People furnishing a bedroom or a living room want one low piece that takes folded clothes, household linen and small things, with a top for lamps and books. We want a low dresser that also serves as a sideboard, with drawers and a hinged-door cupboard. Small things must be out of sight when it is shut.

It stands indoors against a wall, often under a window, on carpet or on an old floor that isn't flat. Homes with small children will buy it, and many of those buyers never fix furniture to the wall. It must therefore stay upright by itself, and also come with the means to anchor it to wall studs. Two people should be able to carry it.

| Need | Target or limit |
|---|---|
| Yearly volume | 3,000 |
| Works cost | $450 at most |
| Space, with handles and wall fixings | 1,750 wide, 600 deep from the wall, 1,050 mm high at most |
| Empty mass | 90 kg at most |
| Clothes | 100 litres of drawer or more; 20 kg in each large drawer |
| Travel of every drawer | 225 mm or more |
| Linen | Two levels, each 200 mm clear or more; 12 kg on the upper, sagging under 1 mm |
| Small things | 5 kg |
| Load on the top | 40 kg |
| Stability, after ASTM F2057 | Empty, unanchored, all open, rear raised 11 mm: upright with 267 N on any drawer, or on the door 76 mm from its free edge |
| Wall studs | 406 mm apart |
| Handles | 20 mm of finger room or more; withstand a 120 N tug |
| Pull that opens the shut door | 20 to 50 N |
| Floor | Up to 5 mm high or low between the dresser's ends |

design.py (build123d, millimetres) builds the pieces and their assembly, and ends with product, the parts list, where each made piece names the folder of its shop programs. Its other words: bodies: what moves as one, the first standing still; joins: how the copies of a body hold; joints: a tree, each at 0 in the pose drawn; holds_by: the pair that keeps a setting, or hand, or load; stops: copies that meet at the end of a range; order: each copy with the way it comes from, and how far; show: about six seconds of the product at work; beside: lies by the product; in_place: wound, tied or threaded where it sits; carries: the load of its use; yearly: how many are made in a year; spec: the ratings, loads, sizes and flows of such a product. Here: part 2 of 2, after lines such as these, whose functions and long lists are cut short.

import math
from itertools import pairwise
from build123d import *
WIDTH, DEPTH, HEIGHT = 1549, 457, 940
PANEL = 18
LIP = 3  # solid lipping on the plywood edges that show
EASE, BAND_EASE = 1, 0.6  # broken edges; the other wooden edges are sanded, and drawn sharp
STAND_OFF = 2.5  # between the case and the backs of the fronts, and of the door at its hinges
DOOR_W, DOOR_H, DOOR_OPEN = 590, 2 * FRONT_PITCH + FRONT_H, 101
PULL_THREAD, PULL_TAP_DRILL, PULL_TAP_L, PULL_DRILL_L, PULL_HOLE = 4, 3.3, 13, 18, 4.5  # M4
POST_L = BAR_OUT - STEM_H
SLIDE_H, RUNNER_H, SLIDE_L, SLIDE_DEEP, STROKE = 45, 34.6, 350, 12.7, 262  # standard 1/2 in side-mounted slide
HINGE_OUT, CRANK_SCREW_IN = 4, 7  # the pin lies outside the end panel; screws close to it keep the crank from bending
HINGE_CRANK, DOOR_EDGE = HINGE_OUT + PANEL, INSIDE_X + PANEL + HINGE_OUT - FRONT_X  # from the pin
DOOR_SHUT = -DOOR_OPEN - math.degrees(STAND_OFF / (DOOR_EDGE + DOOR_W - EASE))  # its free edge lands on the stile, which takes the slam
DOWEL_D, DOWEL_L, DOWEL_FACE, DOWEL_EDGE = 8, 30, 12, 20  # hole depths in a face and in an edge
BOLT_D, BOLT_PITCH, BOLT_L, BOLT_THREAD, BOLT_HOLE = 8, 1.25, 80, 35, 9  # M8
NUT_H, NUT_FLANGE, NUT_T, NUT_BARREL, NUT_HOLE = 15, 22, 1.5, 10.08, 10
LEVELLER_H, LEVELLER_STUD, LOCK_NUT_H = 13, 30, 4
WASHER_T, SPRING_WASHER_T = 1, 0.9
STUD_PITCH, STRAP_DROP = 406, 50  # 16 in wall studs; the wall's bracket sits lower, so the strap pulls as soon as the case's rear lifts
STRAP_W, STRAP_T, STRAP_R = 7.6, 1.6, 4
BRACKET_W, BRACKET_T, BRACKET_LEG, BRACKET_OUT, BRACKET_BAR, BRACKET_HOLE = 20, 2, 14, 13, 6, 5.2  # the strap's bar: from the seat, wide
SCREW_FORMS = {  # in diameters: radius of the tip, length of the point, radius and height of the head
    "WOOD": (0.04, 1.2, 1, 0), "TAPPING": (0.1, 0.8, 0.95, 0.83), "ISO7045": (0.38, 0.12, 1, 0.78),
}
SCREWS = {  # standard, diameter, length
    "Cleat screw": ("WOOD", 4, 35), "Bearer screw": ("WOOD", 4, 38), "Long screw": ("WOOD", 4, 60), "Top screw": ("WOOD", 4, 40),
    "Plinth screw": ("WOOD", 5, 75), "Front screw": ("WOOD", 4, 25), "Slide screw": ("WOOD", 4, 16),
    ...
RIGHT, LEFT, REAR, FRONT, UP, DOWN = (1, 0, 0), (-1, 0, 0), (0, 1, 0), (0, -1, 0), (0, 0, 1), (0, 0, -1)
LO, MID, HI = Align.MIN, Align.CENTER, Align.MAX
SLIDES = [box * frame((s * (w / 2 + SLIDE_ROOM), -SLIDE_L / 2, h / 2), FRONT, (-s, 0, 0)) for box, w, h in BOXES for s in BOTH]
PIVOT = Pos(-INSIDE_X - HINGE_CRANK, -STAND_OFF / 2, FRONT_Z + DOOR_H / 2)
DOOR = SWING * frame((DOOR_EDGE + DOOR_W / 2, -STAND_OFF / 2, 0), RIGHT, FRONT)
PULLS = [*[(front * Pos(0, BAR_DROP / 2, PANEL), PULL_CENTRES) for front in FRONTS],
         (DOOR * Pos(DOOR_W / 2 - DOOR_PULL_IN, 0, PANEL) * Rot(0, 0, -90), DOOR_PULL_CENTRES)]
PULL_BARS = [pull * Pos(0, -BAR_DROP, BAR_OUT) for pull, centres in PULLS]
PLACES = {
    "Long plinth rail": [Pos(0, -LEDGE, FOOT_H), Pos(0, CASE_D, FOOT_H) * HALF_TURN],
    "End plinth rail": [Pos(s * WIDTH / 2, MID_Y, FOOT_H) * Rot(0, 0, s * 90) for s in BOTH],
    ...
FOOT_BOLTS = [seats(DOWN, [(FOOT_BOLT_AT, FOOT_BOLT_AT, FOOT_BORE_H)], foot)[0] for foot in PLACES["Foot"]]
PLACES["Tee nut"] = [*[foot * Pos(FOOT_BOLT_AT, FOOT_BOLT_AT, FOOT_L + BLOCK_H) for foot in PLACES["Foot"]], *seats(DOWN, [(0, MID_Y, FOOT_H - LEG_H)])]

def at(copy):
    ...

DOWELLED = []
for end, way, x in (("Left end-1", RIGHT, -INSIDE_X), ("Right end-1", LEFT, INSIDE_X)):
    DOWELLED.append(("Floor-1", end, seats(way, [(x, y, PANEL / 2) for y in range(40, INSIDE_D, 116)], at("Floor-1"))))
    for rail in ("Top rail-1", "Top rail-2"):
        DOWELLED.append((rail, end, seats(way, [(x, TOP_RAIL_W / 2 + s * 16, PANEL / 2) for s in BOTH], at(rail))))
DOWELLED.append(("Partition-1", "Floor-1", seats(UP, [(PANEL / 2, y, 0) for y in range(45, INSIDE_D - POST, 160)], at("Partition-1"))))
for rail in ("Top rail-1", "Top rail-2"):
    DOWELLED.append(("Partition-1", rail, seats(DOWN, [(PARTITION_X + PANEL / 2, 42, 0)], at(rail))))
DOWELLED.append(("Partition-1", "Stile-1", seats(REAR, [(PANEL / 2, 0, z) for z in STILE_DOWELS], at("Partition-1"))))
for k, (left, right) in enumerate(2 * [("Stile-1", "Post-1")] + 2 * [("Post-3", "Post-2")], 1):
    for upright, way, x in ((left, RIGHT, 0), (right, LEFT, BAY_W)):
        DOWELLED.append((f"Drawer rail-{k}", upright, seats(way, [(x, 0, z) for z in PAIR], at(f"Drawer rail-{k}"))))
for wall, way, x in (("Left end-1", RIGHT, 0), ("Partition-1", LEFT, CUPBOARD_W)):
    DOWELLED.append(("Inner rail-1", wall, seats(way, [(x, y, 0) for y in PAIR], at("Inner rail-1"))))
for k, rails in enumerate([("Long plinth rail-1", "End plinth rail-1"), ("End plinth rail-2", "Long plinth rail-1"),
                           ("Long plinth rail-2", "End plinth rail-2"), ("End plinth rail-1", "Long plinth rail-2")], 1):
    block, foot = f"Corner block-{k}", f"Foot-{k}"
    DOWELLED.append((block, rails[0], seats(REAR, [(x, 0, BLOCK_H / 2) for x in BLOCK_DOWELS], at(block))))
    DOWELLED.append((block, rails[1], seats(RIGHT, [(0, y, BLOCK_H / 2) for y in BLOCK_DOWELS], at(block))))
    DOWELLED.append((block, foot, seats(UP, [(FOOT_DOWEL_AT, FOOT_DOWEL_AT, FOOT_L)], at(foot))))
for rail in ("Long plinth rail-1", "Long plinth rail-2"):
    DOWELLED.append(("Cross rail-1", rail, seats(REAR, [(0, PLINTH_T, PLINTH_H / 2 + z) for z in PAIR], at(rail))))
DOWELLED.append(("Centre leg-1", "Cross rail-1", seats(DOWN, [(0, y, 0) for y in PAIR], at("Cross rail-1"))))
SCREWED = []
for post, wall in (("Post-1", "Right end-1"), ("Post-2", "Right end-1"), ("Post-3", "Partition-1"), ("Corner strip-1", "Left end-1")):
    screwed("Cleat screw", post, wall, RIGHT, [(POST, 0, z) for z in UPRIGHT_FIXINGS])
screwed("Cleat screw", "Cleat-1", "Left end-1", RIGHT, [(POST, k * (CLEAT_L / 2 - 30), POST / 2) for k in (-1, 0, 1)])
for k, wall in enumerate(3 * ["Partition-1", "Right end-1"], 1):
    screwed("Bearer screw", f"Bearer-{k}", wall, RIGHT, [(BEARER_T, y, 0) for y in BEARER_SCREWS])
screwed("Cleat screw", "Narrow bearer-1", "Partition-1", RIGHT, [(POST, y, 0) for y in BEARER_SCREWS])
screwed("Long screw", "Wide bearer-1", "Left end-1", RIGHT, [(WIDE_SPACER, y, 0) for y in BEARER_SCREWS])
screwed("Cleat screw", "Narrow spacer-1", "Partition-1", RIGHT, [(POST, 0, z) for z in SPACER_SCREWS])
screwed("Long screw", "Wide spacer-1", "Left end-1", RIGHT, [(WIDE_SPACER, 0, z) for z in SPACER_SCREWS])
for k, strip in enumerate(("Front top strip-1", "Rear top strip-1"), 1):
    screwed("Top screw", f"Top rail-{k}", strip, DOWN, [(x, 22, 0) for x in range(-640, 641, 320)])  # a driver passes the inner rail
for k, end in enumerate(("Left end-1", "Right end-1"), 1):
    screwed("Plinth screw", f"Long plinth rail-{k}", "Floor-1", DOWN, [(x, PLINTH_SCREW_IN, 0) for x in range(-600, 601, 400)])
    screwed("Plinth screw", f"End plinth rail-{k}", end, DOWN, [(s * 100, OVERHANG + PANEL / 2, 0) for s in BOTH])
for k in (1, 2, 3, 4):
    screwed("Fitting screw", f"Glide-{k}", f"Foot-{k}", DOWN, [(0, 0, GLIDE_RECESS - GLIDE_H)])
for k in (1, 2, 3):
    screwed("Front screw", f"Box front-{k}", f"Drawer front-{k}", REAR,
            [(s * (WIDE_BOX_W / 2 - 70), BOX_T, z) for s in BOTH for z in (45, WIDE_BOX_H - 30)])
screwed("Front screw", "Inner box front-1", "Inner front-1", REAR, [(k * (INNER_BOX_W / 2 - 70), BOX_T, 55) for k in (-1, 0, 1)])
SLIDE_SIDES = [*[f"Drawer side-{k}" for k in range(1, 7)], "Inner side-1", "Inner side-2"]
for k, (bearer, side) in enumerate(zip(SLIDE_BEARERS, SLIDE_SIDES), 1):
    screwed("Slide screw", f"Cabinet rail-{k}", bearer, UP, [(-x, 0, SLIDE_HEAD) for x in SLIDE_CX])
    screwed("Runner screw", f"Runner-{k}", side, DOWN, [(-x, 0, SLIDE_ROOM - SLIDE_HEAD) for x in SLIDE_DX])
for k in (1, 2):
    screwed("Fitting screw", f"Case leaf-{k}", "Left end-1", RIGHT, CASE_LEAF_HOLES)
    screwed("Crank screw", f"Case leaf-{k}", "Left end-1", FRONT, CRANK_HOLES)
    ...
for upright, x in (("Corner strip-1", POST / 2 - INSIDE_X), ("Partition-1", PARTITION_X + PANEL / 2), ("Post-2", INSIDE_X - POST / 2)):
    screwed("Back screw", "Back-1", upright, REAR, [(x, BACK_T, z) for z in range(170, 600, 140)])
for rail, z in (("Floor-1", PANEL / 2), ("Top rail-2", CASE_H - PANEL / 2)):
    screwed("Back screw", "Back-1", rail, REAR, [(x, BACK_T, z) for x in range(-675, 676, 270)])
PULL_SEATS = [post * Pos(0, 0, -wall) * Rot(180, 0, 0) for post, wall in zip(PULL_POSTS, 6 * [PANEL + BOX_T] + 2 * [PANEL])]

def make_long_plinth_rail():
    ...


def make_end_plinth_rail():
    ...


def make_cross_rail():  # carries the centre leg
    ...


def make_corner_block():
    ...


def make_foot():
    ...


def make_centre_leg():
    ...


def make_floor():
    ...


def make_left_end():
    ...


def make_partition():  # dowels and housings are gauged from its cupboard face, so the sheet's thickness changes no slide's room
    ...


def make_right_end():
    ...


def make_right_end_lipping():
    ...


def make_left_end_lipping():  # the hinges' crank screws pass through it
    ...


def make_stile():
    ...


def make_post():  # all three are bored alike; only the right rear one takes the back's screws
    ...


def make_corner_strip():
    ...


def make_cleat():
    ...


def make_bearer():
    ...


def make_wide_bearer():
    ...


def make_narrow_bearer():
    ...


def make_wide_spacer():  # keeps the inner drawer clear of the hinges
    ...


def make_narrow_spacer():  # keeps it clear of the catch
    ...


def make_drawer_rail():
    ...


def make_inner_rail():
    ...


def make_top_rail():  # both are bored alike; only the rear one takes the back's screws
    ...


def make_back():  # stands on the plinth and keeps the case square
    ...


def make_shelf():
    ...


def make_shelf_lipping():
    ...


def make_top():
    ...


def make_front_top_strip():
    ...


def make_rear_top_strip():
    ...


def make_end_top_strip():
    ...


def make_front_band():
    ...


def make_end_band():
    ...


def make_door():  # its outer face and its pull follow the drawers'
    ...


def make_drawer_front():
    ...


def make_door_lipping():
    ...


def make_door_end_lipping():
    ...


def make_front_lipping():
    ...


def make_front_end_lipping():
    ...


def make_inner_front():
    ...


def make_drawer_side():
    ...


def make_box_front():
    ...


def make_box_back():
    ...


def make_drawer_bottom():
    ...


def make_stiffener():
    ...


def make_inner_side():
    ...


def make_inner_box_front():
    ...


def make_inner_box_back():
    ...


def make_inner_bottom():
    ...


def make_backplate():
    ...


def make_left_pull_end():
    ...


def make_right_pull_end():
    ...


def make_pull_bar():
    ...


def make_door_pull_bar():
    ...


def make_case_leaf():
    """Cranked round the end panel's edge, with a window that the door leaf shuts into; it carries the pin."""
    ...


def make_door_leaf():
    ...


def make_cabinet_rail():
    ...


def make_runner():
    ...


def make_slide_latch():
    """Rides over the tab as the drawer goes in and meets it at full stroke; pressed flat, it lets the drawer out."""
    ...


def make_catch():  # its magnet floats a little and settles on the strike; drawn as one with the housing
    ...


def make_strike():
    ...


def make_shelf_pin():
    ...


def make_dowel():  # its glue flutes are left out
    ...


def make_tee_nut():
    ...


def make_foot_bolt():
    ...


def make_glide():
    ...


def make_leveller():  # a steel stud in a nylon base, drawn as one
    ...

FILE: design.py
def make_lock_nut():
    with BuildPart() as nut:
        with BuildSketch():
            RegularPolygon(13 / 2, 6, major_radius=False)
            Circle(BOLT_D / 2, mode=Mode.SUBTRACT)
        extrude(amount=LOCK_NUT_H)
    return nut.part


def washer(outer, inner, thick):
    with BuildPart() as ring:
        Cylinder(outer / 2, thick, align=(MID, MID, LO))
        Hole(inner / 2)
    return ring.part


def make_washer():  # keeps a pull's screw from sinking into the wood
    return washer(12, 4.3, WASHER_T)

def make_spring_washer():  # drawn pressed flat, without its split
    return washer(7.6, 4.6, SPRING_WASHER_T)


def make_strap_bracket():
    with BuildPart() as bracket:
        with Locations((BRACKET_LEG, 0, 0)):
            Box(BRACKET_LEG + BRACKET_W / 2, BRACKET_W, BRACKET_T, align=(HI, MID, LO))
            Box(BRACKET_T, BRACKET_W, BRACKET_OUT + BRACKET_BAR / 2, align=(HI, MID, LO))
        fillet(bracket.edges().filter_by(Axis.Y).group_by(Axis.X)[-1].sort_by(Axis.Z)[0], BRACKET_T)
        with Locations((BRACKET_LEG, 0, BRACKET_OUT - BRACKET_BAR / 2)):
            Box(BRACKET_T, STRAP_W + 1.5, STRAP_T + 2, align=(HI, MID, HI), mode=Mode.SUBTRACT)
        Hole(BRACKET_HOLE / 2)
    return bracket.part


def make_wall_strap():  # looped through both brackets and drawn tight from above, once the case stands at the wall
    straight = STRAP_DROP + 2 * BRACKET_T - 2 * math.sqrt(STRAP_R ** 2 - BRACKET_BAR ** 2 / 4)
    with BuildPart() as strap:
        with BuildSketch(Plane.XZ):
            SlotCenterToCenter(straight, 2 * (STRAP_R + STRAP_T))
            SlotCenterToCenter(straight, 2 * STRAP_R, mode=Mode.SUBTRACT)
        extrude(amount=STRAP_W / 2, both=True)
        with Locations((0, 0, STRAP_R)):
            Box(11.8, 12, STRAP_W, align=(MID, MID, LO))  # the ratchet head
    return strap.part


def make_screw(name):
    standard, d, length = SCREWS[name]
    tip, point, rim, crown = (d * share for share in SCREW_FORMS[standard])
    head = [(d / 2, 0), (rim, 0), (rim, 0.45 * crown), (0.62 * rim, crown)] if crown else [(d / 2, d / 2 - rim), (rim, 0)]
    with BuildPart() as screw:
        with BuildSketch(Plane.XZ):
            Polygon((0, -length), (tip, -length), (d / 2, point - length), *head, (0, crown), align=None)
        revolve(axis=Axis.Z)
        with Locations((0, 0, crown)):  # cross recess
            Box(d, d / 5, d / 3, align=(MID, MID, HI), mode=Mode.SUBTRACT)
            Box(d / 5, d, d / 3, align=(MID, MID, HI), mode=Mode.SUBTRACT)
    return screw.part


def fasteners(kind, places):
    """Gives each place a copy, and returns their names."""
    placed = PLACES.setdefault(kind, [])
    placed += places
    return [f"{kind}-{k + 1}" for k in range(len(placed) - len(places), len(placed))]


PULL_SCREWS = [seat * Pos(0, 0, WASHER_T + SPRING_WASHER_T) for seat in PULL_SEATS]
PLACES.update({"Foot bolt": FOOT_BOLTS, "Pull screw": PULL_SCREWS[:6], "Door pull screw": PULL_SCREWS[6:],
               "Washer": PULL_SEATS, "Spring washer": [seat * Pos(0, 0, WASHER_T) for seat in PULL_SEATS]})
SCREW_NAMES = [fasteners(screw, places) for screw, _, _, places in SCREWED]
DOWEL_NAMES = {(edge, face): fasteners("Dowel", places) for edge, face, places in DOWELLED}
PLACES["Dowel"] = [place * Pos(0, 0, (DOWEL_EDGE - DOWEL_FACE) / 2) for place in PLACES["Dowel"]]


def copies(name, shape=None):
    shape = make_screw(name) if shape is None else shape
    return [place * shape for place in PLACES[name]]


if __name__ == "__main__":
    assembly = Compound(children=[
        *copies("Floor", make_floor()),  # Floor
        *copies("Left end", make_left_end()),  # Left end
        *copies("Right end", make_right_end()),  # Right end
        *copies("Left end lipping", make_left_end_lipping()),  # Left end lipping
        *copies("Right end lipping", make_right_end_lipping()),  # Right end lipping
        *copies("Partition", make_partition()),  # Partition
        *copies("Stile", make_stile()),  # Stile
        *copies("Post", make_post()),  # Post

        *copies("Corner strip", make_corner_strip()),  # Corner strip
        *copies("Cleat", make_cleat()),  # Cleat
        *copies("Bearer", make_bearer()),  # Bearer
        *copies("Wide bearer", make_wide_bearer()),  # Wide bearer
        *copies("Narrow bearer", make_narrow_bearer()),  # Narrow bearer
        *copies("Wide spacer", make_wide_spacer()),  # Wide spacer
        *copies("Narrow spacer", make_narrow_spacer()),  # Narrow spacer
        *copies("Drawer rail", make_drawer_rail()),  # Drawer rail
        *copies("Inner rail", make_inner_rail()),  # Inner rail
        *copies("Top rail", make_top_rail()),  # Top rail
        *copies("Back", make_back()),  # Back
        *copies("Shelf", make_shelf()),  # Shelf
        *copies("Shelf lipping", make_shelf_lipping()),  # Shelf lipping
        *copies("Top", make_top()),  # Top
        *copies("Front top strip", make_front_top_strip()),  # Front top strip
        *copies("Rear top strip", make_rear_top_strip()),  # Rear top strip
        *copies("End top strip", make_end_top_strip()),  # End top strip
        *copies("Front band", make_front_band()),  # Front band
        *copies("End band", make_end_band()),  # End band
        *copies("Long plinth rail", make_long_plinth_rail()),  # Long plinth rail
        *copies("End plinth rail", make_end_plinth_rail()),  # End plinth rail
        *copies("Cross rail", make_cross_rail()),  # Cross rail
        *copies("Corner block", make_corner_block()),  # Corner block
        *copies("Foot", make_foot()),  # Foot
        *copies("Centre leg", make_centre_leg()),  # Centre leg
        *copies("Door", make_door()),  # Door
        *copies("Door lipping", make_door_lipping()),  # Door lipping
        *copies("Door end lipping", make_door_end_lipping()),  # Door end lipping
        *copies("Drawer front", make_drawer_front()),  # Drawer front
        *copies("Front lipping", make_front_lipping()),  # Front lipping
        *copies("Front end lipping", make_front_end_lipping()),  # Front end lipping
        *copies("Drawer side", make_drawer_side()),  # Drawer side
        *copies("Box front", make_box_front()),  # Box front
        *copies("Box back", make_box_back()),  # Box back
        *copies("Drawer bottom", make_drawer_bottom()),  # Drawer bottom
        *copies("Stiffener", make_stiffener()),  # Stiffener
        *copies("Inner front", make_inner_front()),  # Inner front
        *copies("Inner side", make_inner_side()),  # Inner side
        *copies("Inner box front", make_inner_box_front()),  # Inner box front
        *copies("Inner box back", make_inner_box_back()),  # Inner box back
        *copies("Inner bottom", make_inner_bottom()),  # Inner bottom
        *copies("Backplate", make_backplate()),  # Backplate
        *copies("Left pull end", make_left_pull_end()),  # Left pull end
        *copies("Right pull end", make_right_pull_end()),  # Right pull end
        *copies("Pull bar", make_pull_bar()),  # Pull bar
        *copies("Door pull bar", make_door_pull_bar()),  # Door pull bar
        *copies("Case leaf", make_case_leaf()),  # Case leaf
        *copies("Door leaf", make_door_leaf()),  # Door leaf
        *copies("Cabinet rail", make_cabinet_rail()),  # Cabinet rail
        *copies("Runner", make_runner()),  # Runner
        *copies("Slide latch", make_slide_latch()),  # Slide latch
        *copies("Catch", make_catch()),  # Catch
        *copies("Strike", make_strike()),  # Strike
        *copies("Shelf pin", make_shelf_pin()),  # Shelf pin
        *copies("Dowel", make_dowel()),  # Dowel
        *copies("Tee nut", make_tee_nut()),  # Tee nut
        *copies("Foot bolt", make_foot_bolt()),  # Foot bolt
        *copies("Glide", make_glide()),  # Glide
        *copies("Leveller", make_leveller()),  # Leveller
        *copies("Lock nut", make_lock_nut()),  # Lock nut
        *copies("Washer", make_washer()),  # Washer
        *copies("Spring washer", make_spring_washer()),  # Spring washer
        *copies("Wall strap", make_wall_strap()),  # Wall strap
        *copies("Strap bracket", make_strap_bracket()),  # Strap bracket
        *copies("Back screw"),  # Back screw
        *copies("Cleat screw"),  # Cleat screw
        *copies("Bearer screw"),  # Bearer screw
        *copies("Long screw"),  # Long screw
        *copies("Top screw"),  # Top screw
        *copies("Plinth screw"),  # Plinth screw
        *copies("Front screw"),  # Front screw
        *copies("Slide screw"),  # Slide screw
        *copies("Runner screw"),  # Runner screw
        *copies("Fitting screw"),  # Fitting screw
        *copies("Crank screw"),  # Crank screw
        *copies("Catch screw"),  # Catch screw
        *copies("Strap screw"),  # Strap screw
        *copies("Wall screw"),  # Wall screw
        *copies("Pull screw"),  # Pull screw
        *copies("Door pull screw"),  # Door pull screw
    ])


# Order of assembly
def named(piece, *numbers):
    return [f"{piece}-{k}" for k in numbers or range(1, len(PLACES[piece]) + 1)]


def axis_of(place):
    return [round(v, 6) for v in Plane(place).z_dir]


def put(names, way=None, travel=60):
    return {"put": [names] if isinstance(names, str) else names, **({"from": way, "travel": travel} if way else {})}


def screw_on(*uppers):
    """Lays each piece on its seat and drives its screws."""
    return [step for upper in uppers for step in (put(upper, axis_of(next(row for row in SCREWED if row[1] == upper)[3][0])), *drive(upper))]


def drive(*uppers):
    return [put(names, axis_of(places[0]), SCREWS[screw][2]) for (screw, upper, _, places), names in zip(SCREWED, SCREW_NAMES) if upper in uppers]


def dowel_on(new, way, onto, group=None):
    """Glues the dowels into what stands, then pushes the new pieces onto them."""
    dowels = [name for edge, face, _ in DOWELLED if edge in new and face in onto or face in new and edge in onto for name in DOWEL_NAMES[edge, face]]
    return [put(dowels, way, DOWEL_L), put([f"@{group}"] if group else new, way, 100)]


def lipped(panel):
    """Glues a panel's lippings on, each from its own side."""
    return [put(panel), *[put(lipping, tuple(-Plane(at(lipping)).y_dir)) for lipping in LIPPINGS.get(panel, ())]]


def pull_steps(k, bar, screws):
    out, along = axis_of(PULLS[k - 1][0]), Plane(PULLS[k - 1][0]).x_dir
    inward, posts = [-v for v in out], (2 * k - 1, 2 * k)
    return [{"group": f"pull {k}", "steps": [put(bar), put(f"Left pull end-{k}", tuple(-along)), put(f"Right pull end-{k}", tuple(along))]},
            put(named("Backplate", *posts), out), put(f"@pull {k}", out),
            put(named("Washer", *posts), inward), put(named("Spring washer", *posts), inward), put(screws, inward)]


def drawer_steps(k, front, box_front, back, bottom, extras):
    left, right = SLIDE_SIDES[2 * k - 2:2 * k]
    return [put(bottom), put(box_front, FRONT), put(back, REAR), put(left, LEFT), put(right, RIGHT),
            *([{"group": front, "steps": lipped(front)}, put(f"@{front}", FRONT)] if front in LIPPINGS else [put(front, FRONT)]),
            *drive(box_front), *extras,
            put([f"Runner-{2 * k - 1}", f"Slide latch-{2 * k - 1}"], LEFT), put([f"Runner-{2 * k}", f"Slide latch-{2 * k}"], RIGHT),
            *drive(*named("Runner", 2 * k - 1, 2 * k))]


def names_in(steps):
    return [name for step in steps for name in (names_in(step["steps"]) if "group" in step else step["put"]) if name[0] != "@"]


LIPPINGS = {**{f"{panel}-1": named(f"{panel} lipping") for panel in ("Left end", "Right end", "Shelf")},
            "Door-1": [*named("Door lipping"), *named("Door end lipping")],
            **{f"Drawer front-{k}": [*named("Front lipping", 2 * k - 1, 2 * k), *named("Front end lipping", 2 * k - 1, 2 * k)] for k in (1, 2, 3)}}
BOX_PIECES = [*[[f"{piece}-{k}" for piece in ("Drawer front", "Box front", "Box back", "Drawer bottom")] for k in (1, 2, 3)],
              ["Inner front-1", "Inner box front-1", "Inner box back-1", "Inner bottom-1"]]
DRAWERS = {name: drawer_steps(k, *BOX_PIECES[k - 1], [] if k == 4 else
                              [put(f"Stiffener-{k}", DOWN), *pull_steps(k, f"Pull bar-{k}", named("Pull screw", 2 * k - 1, 2 * k))])
           for k, name in enumerate(("bottom drawer", "middle drawer", "top drawer", "inner drawer"), 1)}
DOOR_STEPS = [*lipped("Door-1"), *screw_on(*named("Strike")), *pull_steps(4, "Door pull bar-1", named("Door pull screw"))]
LONG_RAILS, END_RAILS, BLOCKS = named("Long plinth rail"), named("End plinth rail"), named("Corner block")
TOP_STRIPS = ["Front top strip-1", "Rear top strip-1", *named("End top strip")]
DOOR_CORNER = PANEL - EASE + STAND_OFF / 2
DOOR_WIDEST = 180 + math.degrees(math.atan2(DOOR_EDGE, DOOR_CORNER) + math.asin(HINGE_OUT / math.hypot(DOOR_EDGE, DOOR_CORNER)))

PALE, GREY, DARK, SLATE, GUNMETAL = "#bfae9f oak", "#9b9187 paint", "#4f4b47 paint", "#6a6a6d melamine plastic", "#4c4a48 nickel"  # oak is the stain's look; the wood is acacia
MADE = [  # material, finish, pieces
    ("plywood", PALE, ["Left end", "Right end", "Door", "Drawer front"]),  # the sheet is bought veneered on both faces
    ("plywood", GREY, ["Partition", "Shelf"]),
    ("MDF", GREY, ["Floor", "Back", "Inner front"]),
    ("plywood", "maple", ["Drawer side", "Box front", "Box back", "Drawer bottom", "Inner side", "Inner box front", "Inner box back", "Inner bottom"]),
    ("acacia", PALE, ["Foot", "Left end lipping", "Right end lipping", "Door lipping", "Door end lipping", "Front lipping", "Front end lipping"]),
    ("acacia", GREY, ["Stile", "Post", "Corner strip", "Cleat", "Wide spacer", "Narrow spacer", "Drawer rail", "Inner rail", "Top rail", "Shelf lipping"]),
    ("acacia", DARK, ["Centre leg", "Long plinth rail", "End plinth rail"]),
    ("acacia", "acacia", ["Corner block", "Rear top strip"]),
    ("pine", "pine", ["Cross rail", "Bearer", "Wide bearer", "Narrow bearer", "Stiffener", "Front top strip", "End top strip"]),
    ("MDF", SLATE, ["Top"]),
    ("ABS", "#6a6a6d plastic", ["Front band", "End band"]),
    ("zinc", GUNMETAL, ["Backplate", "Left pull end", "Right pull end"]),
    ("structural steel S355", GUNMETAL, ["Pull bar", "Door pull bar"]),
]
# A wide drawer and its contents may weigh three quarters of the slides' rating
SLIDE = {"bought": "two-rail ball slide 45 x 350, three-quarter extension, hold-in detent, 45 kg", "material": "zinc steel", "finish": "zinc steel"}
HINGE = {"bought": "cranked flush hinge 102 x 2 for 18 mm panels, steel, 35 kg a pair at 600 mm from the pin", "material": "mild steel", "finish": "blackened steel"}
CATCH = {"bought": "light cupboard door magnet 46 x 14 x 13 with blackened strike 40 x 12, 1.5 kg"}  # the two let go at 33 N on the pull


def thread(male, d, pitch, start, end):
    return [{"male": male, "d": d, "pitch": pitch, "from": [0, 0, start], "to": [0, 0, end]}]


pieces = {name: {"folder": name.lower().replace(" ", "_"), "material": material, "finish": finish} for material, finish, names in MADE for name in names}
for name in ("Left pull end", "Right pull end"):
    pieces[name]["threads"] = thread(False, PULL_THREAD, 0.7, -POST_L, PULL_TAP_L - POST_L)
pieces.update({name: {"bought": f"{standard} {'M' * (standard == 'ISO7045')}{d}x{length}"} for name, (standard, d, length) in SCREWS.items()})
for name in ("Fitting screw", "Crank screw", "Door pull screw"):
    pieces[name]["finish"] = "blackened steel"
pieces.update({
    "Case leaf": {**HINGE, "grams": 75}, "Door leaf": {**HINGE, "grams": 33},
    "Cabinet rail": {**SLIDE, "grams": 215}, "Runner": {**SLIDE, "grams": 155},
    "Slide latch": {**SLIDE, "material": "spring steel", "grams": 2, "flexible": True},
    "Catch": {**CATCH, "material": "abs, with a ferrite magnet", "finish": "#6b3530 plastic", "grams": 14.4},
    "Strike": {**CATCH, "material": "mild steel", "finish": "blackened steel", "grams": 4.2},
    "Shelf pin": {"bought": "shelf support pin 5 x 16, steel, 15 kg", "material": "mild steel", "finish": "nickel", "grams": 2.7},
    "Dowel": {"bought": "wood dowel 8 x 30, beech, fluted", "material": "beech", "finish": "beech", "grams": 1},
    "Tee nut": {"bought": "knock-in tee nut M8 x 15, ribbed barrel, steel", "material": "mild steel", "finish": "zinc steel", "grams": 7.1,
                "threads": thread(False, BOLT_D, BOLT_PITCH, NUT_T - NUT_H, NUT_T)},
    "Foot bolt": {"bought": "furniture connector bolt M8 x 80, 5 mm hex socket, zinc steel", "material": "zinc steel", "finish": "zinc steel",
                  "grams": 30.8, "threads": thread(True, BOLT_D, BOLT_PITCH, -BOLT_L, BOLT_THREAD - BOLT_L)},
    "Pull screw": {"bought": "furniture handle screw M4 x 55, pan head, cross recess", "material": "zinc steel", "finish": "zinc steel",
                   "grams": 5, "threads": thread(True, PULL_THREAD, 0.7, -SCREWS["Pull screw"][2], 0)},
    "Leveller": {"bought": "levelling foot, fixed base M8 x 30, base 30, 100 kg", "material": "zinc steel", "finish": "black plastic",
                 "grams": 17.3, "threads": thread(True, BOLT_D, BOLT_PITCH, 0, LEVELLER_STUD)},
    "Lock nut": {"bought": "ISO4035 M8"},
    "Washer": {"bought": "large or penny washer ISO7093 M4, 12 x 1, zinc steel", "material": "mild steel", "finish": "blackened steel", "grams": 0.77},  # black zinc
    "Spring washer": {"bought": "spring lock washer M4, DIN 127 B, 4.1 x 7.6 x 0.9", "material": "zinc steel", "finish": "blackened steel", "grams": 0.19},
    "Glide": {"bought": "screw-on furniture glide 38 x 4, nylon, 100 kg", "material": "PA6", "finish": "black plastic", "grams": 5},
    "Wall strap": {"bought": "anti-tip cable tie 7.6 x 300, nylon, 540 N", "material": "pa66", "finish": "white plastic", "grams": 3},
    "Strap bracket": {"bought": "anti-tip bracket 24 x 16 x 20, steel 2 thick", "material": "zinc steel", "finish": "zinc steel", "grams": 11},
})

GLUED = [
    *[(dowel, piece) for edge, face, _ in DOWELLED for dowel in DOWEL_NAMES[edge, face] for piece in (edge, face)
      if piece not in named("Foot")],  # the feet unbolt: their dowels are dry
    *[(upper, lower) for screw, upper, lower, _ in SCREWED if screw in ("Cleat screw", "Bearer screw", "Long screw")],
    *[(lipping, panel) for panel, lippings in LIPPINGS.items() for lipping in lippings],
    ("Stile-1", "Partition-1"), ("Cleat-1", "Floor-1"),
    *[(piece, "Top-1") for piece in (*TOP_STRIPS, "Front band-1", *named("End band"))],
    ("Front band-1", "Front top strip-1"), *zip(named("End band"), named("End top strip")),
    *[(long, end) for long in LONG_RAILS for end in END_RAILS],
    *[(side, end) for k, box in enumerate(BOX_PIECES) for side in SLIDE_SIDES[2 * k:2 * k + 2] for end in box[1:3]],
    *zip(named("Stiffener"), named("Drawer bottom")),
    *[(f"{hand} pull end-{k}", bar) for k, bar in enumerate([*named("Pull bar"), "Door pull bar-1"], 1) for hand in ("Left", "Right")],
]

product = {
    "name": "Door-and-drawer dresser",
    "yearly": 3000,
    "pieces": pieces,
    "bodies": {
        "case": ["Floor-1"],
        "door": [*names_in(DOOR_STEPS), *named("Door leaf"), *names_in(drive(*named("Door leaf")))],
        **{name: names_in(steps) for name, steps in DRAWERS.items()},
    },
    "joins": [*[[a, b, "glue"] for a, b in GLUED], *[["Shelf-1", pin, "rests"] for pin in named("Shelf pin")],
              *[[strap, bracket, "linked"] for strap, bracket in zip(2 * named("Wall strap"), named("Strap bracket"))],
              *[[a, b, "press"] for a, b in zip(named("Tee nut"), [*BLOCKS, "Centre leg-1"])]],  # hammered in; their ribs hold them
    "joints": [  # the leveller is drawn set and locked, and has no joint: it screws 6 in and 11 out
        {"name": "door", "type": "hinge", "on": "case", "moves": "door", "at": tuple(PIVOT.position), "axis": DOWN,
         "range": [DOOR_SHUT, DOOR_WIDEST - DOOR_OPEN], "holds_by": ["Strike-1", "Catch-1"]},  # two magnets hold it shut; open, it swings freely
        # Detents in the slides hold a drawer shut, and with both latches pressed it comes right out
        *[{"name": name, "type": "slide", "on": "case", "moves": name, "at": tuple((SLIDES[2 * k].position + SLIDES[2 * k + 1].position) / 2),
           "axis": FRONT, "range": [0, STROKE]} for k, name in enumerate(DRAWERS)],
    ],
    "stops": [{"joint": "door", "at": DOOR_SHUT, "between": ["Door lipping-1", "Stile-1"]},
              {"joint": "door", "at": DOOR_WIDEST - DOOR_OPEN, "between": ["Door lipping-2", "Left end-1"]},
              *[{"joint": name, "at": end, "between": [f"{piece}-{2 * k}", f"Cabinet rail-{2 * k}"]}
                for k, name in enumerate(DRAWERS, 1) for end, piece in ((0, "Runner"), (STROKE, "Slide latch"))]],

    "order": [
        {"group": "partition", "steps": [
            put("Partition-1"), *dowel_on(["Stile-1"], FRONT, ["Partition-1"]),
            *screw_on("Post-3", *named("Bearer", 1, 3, 5), "Narrow bearer-1", "Narrow spacer-1", *named("Cabinet rail", 1, 3, 5, 8))]},
        {"group": "left end", "steps": [
            *lipped("Left end-1"), *screw_on("Corner strip-1", "Wide bearer-1", "Wide spacer-1", "Cabinet rail-7")]},
        {"group": "right end", "steps": [
            *lipped("Right end-1"), *screw_on("Post-1", "Post-2", *named("Bearer", 2, 4, 6)), *screw_on(*named("Cabinet rail", 2, 4, 6))]},
        put("Floor-1"),
        *dowel_on(["Partition-1"], UP, ["Floor-1"], "partition"),
        *dowel_on(named("Drawer rail"), RIGHT, ["Stile-1", "Post-3"]),
        *dowel_on(["Inner rail-1"], LEFT, ["Partition-1"]),
        *dowel_on(named("Top rail"), UP, ["Partition-1"]),
        *dowel_on(["Left end-1"], LEFT, ["Floor-1", "Inner rail-1", *named("Top rail")], "left end"),
        *dowel_on(["Right end-1", "Post-1", "Post-2"], RIGHT, ["Floor-1", *named("Drawer rail"), *named("Top rail")], "right end"),
        *screw_on("Cleat-1"),
        {"group": "rear plinth", "steps": [put(LONG_RAILS[1]), *dowel_on(BLOCKS[2:], FRONT, LONG_RAILS[1:])]},
        {"group": "plinth", "steps": [
            put(LONG_RAILS[0]), *dowel_on([*BLOCKS[:2], "Cross rail-1"], REAR, LONG_RAILS[:1]),
            *dowel_on(LONG_RAILS[1:], REAR, ["Cross rail-1"], "rear plinth"),
            *dowel_on(END_RAILS[:1], LEFT, BLOCKS), *dowel_on(END_RAILS[1:], RIGHT, BLOCKS), put(named("Tee nut", 1, 2, 3, 4), UP)]},
        put("@plinth", DOWN), *drive(*LONG_RAILS, *END_RAILS),
        *dowel_on([*named("Foot"), "Centre leg-1"], DOWN, [*BLOCKS, "Cross rail-1"]),
        put([*named("Foot bolt"), "Tee nut-5"], DOWN, 100), *screw_on(*named("Glide")),
        {"group": "leveller", "steps": [put("Leveller-1"), put("Lock nut-1", UP)]}, put("@leveller", DOWN),
        {"group": "top", "steps": [
            put("Top-1"), put(TOP_STRIPS[:2], DOWN), put(TOP_STRIPS[2:], DOWN),
            put("End band-1", LEFT), put("End band-2", RIGHT), put("Front band-1", FRONT)]},
        put("@top", UP), *drive(*named("Top rail")),
        *screw_on("Back-1", *named("Strap bracket", 1, 2)),
        put(named("Shelf pin", 1, 2), RIGHT), put(named("Shelf pin", 3, 4), LEFT),
        {"group": "shelf", "steps": lipped("Shelf-1")}, {"put": ["@shelf"], "path": [[0, 0, 10], [0, -DEPTH, 0]]},
        *screw_on(*named("Catch")),
        *[step for k in (1, 2) for step in (put([f"Case leaf-{k}", f"Door leaf-{k}"], FRONT), *drive(f"Case leaf-{k}"))],
        {"group": "door", "steps": DOOR_STEPS}, put("@door", axis_of(DOOR)), *drive(*named("Door leaf")),
        *[step for name, steps in DRAWERS.items() for step in ({"group": name, "steps": steps}, put(f"@{name}", FRONT, DEPTH))],
        put([*named("Strap bracket", 3, 4), *named("Wall screw")], REAR), {"put": named("Wall strap"), "in_place": "tied"},
    ],
    "show": [
        {"move": {"inner drawer": STROKE}, "seconds": 1},
        {"move": {"inner drawer": 0}, "seconds": 0.8},
        {"move": {"door": DOOR_SHUT, "top drawer": STROKE}, "seconds": 1.3},
        {"move": {"top drawer": 0, "middle drawer": STROKE}, "seconds": 1},
        {"move": {"middle drawer": 0, "bottom drawer": STROKE}, "seconds": 1},
        {"move": {"bottom drawer": 0, "door": 0}, "seconds": 1.2},
    ],
    "carries": [{"on": ["Top-1"], "newtons": 500}, {"on": ["Shelf-1"], "newtons": 150}, {"on": ["Inner bottom-1"], "newtons": 80},
                *[{"on": [bottom], "newtons": 250} for bottom in named("Drawer bottom")]],
    "beside": named("Wall screw"),  # supplied loose: the buyer screws the two lower brackets to studs with them
    "spec": {"size": [None, None, HEIGHT], "loads": [
        {"on": "Pull bar-3", "newtons": 150, "way": FRONT, "at": tuple(PULL_BARS[2].position)},
        {"on": "Door-1", "newtons": 267, "way": DOWN, "at": tuple((DOOR * Pos(DOOR_W / 2 - 76, DOOR_H / 2 - LIP, PANEL / 2)).position)},  # the child of ASTM F2057
    ]},
}
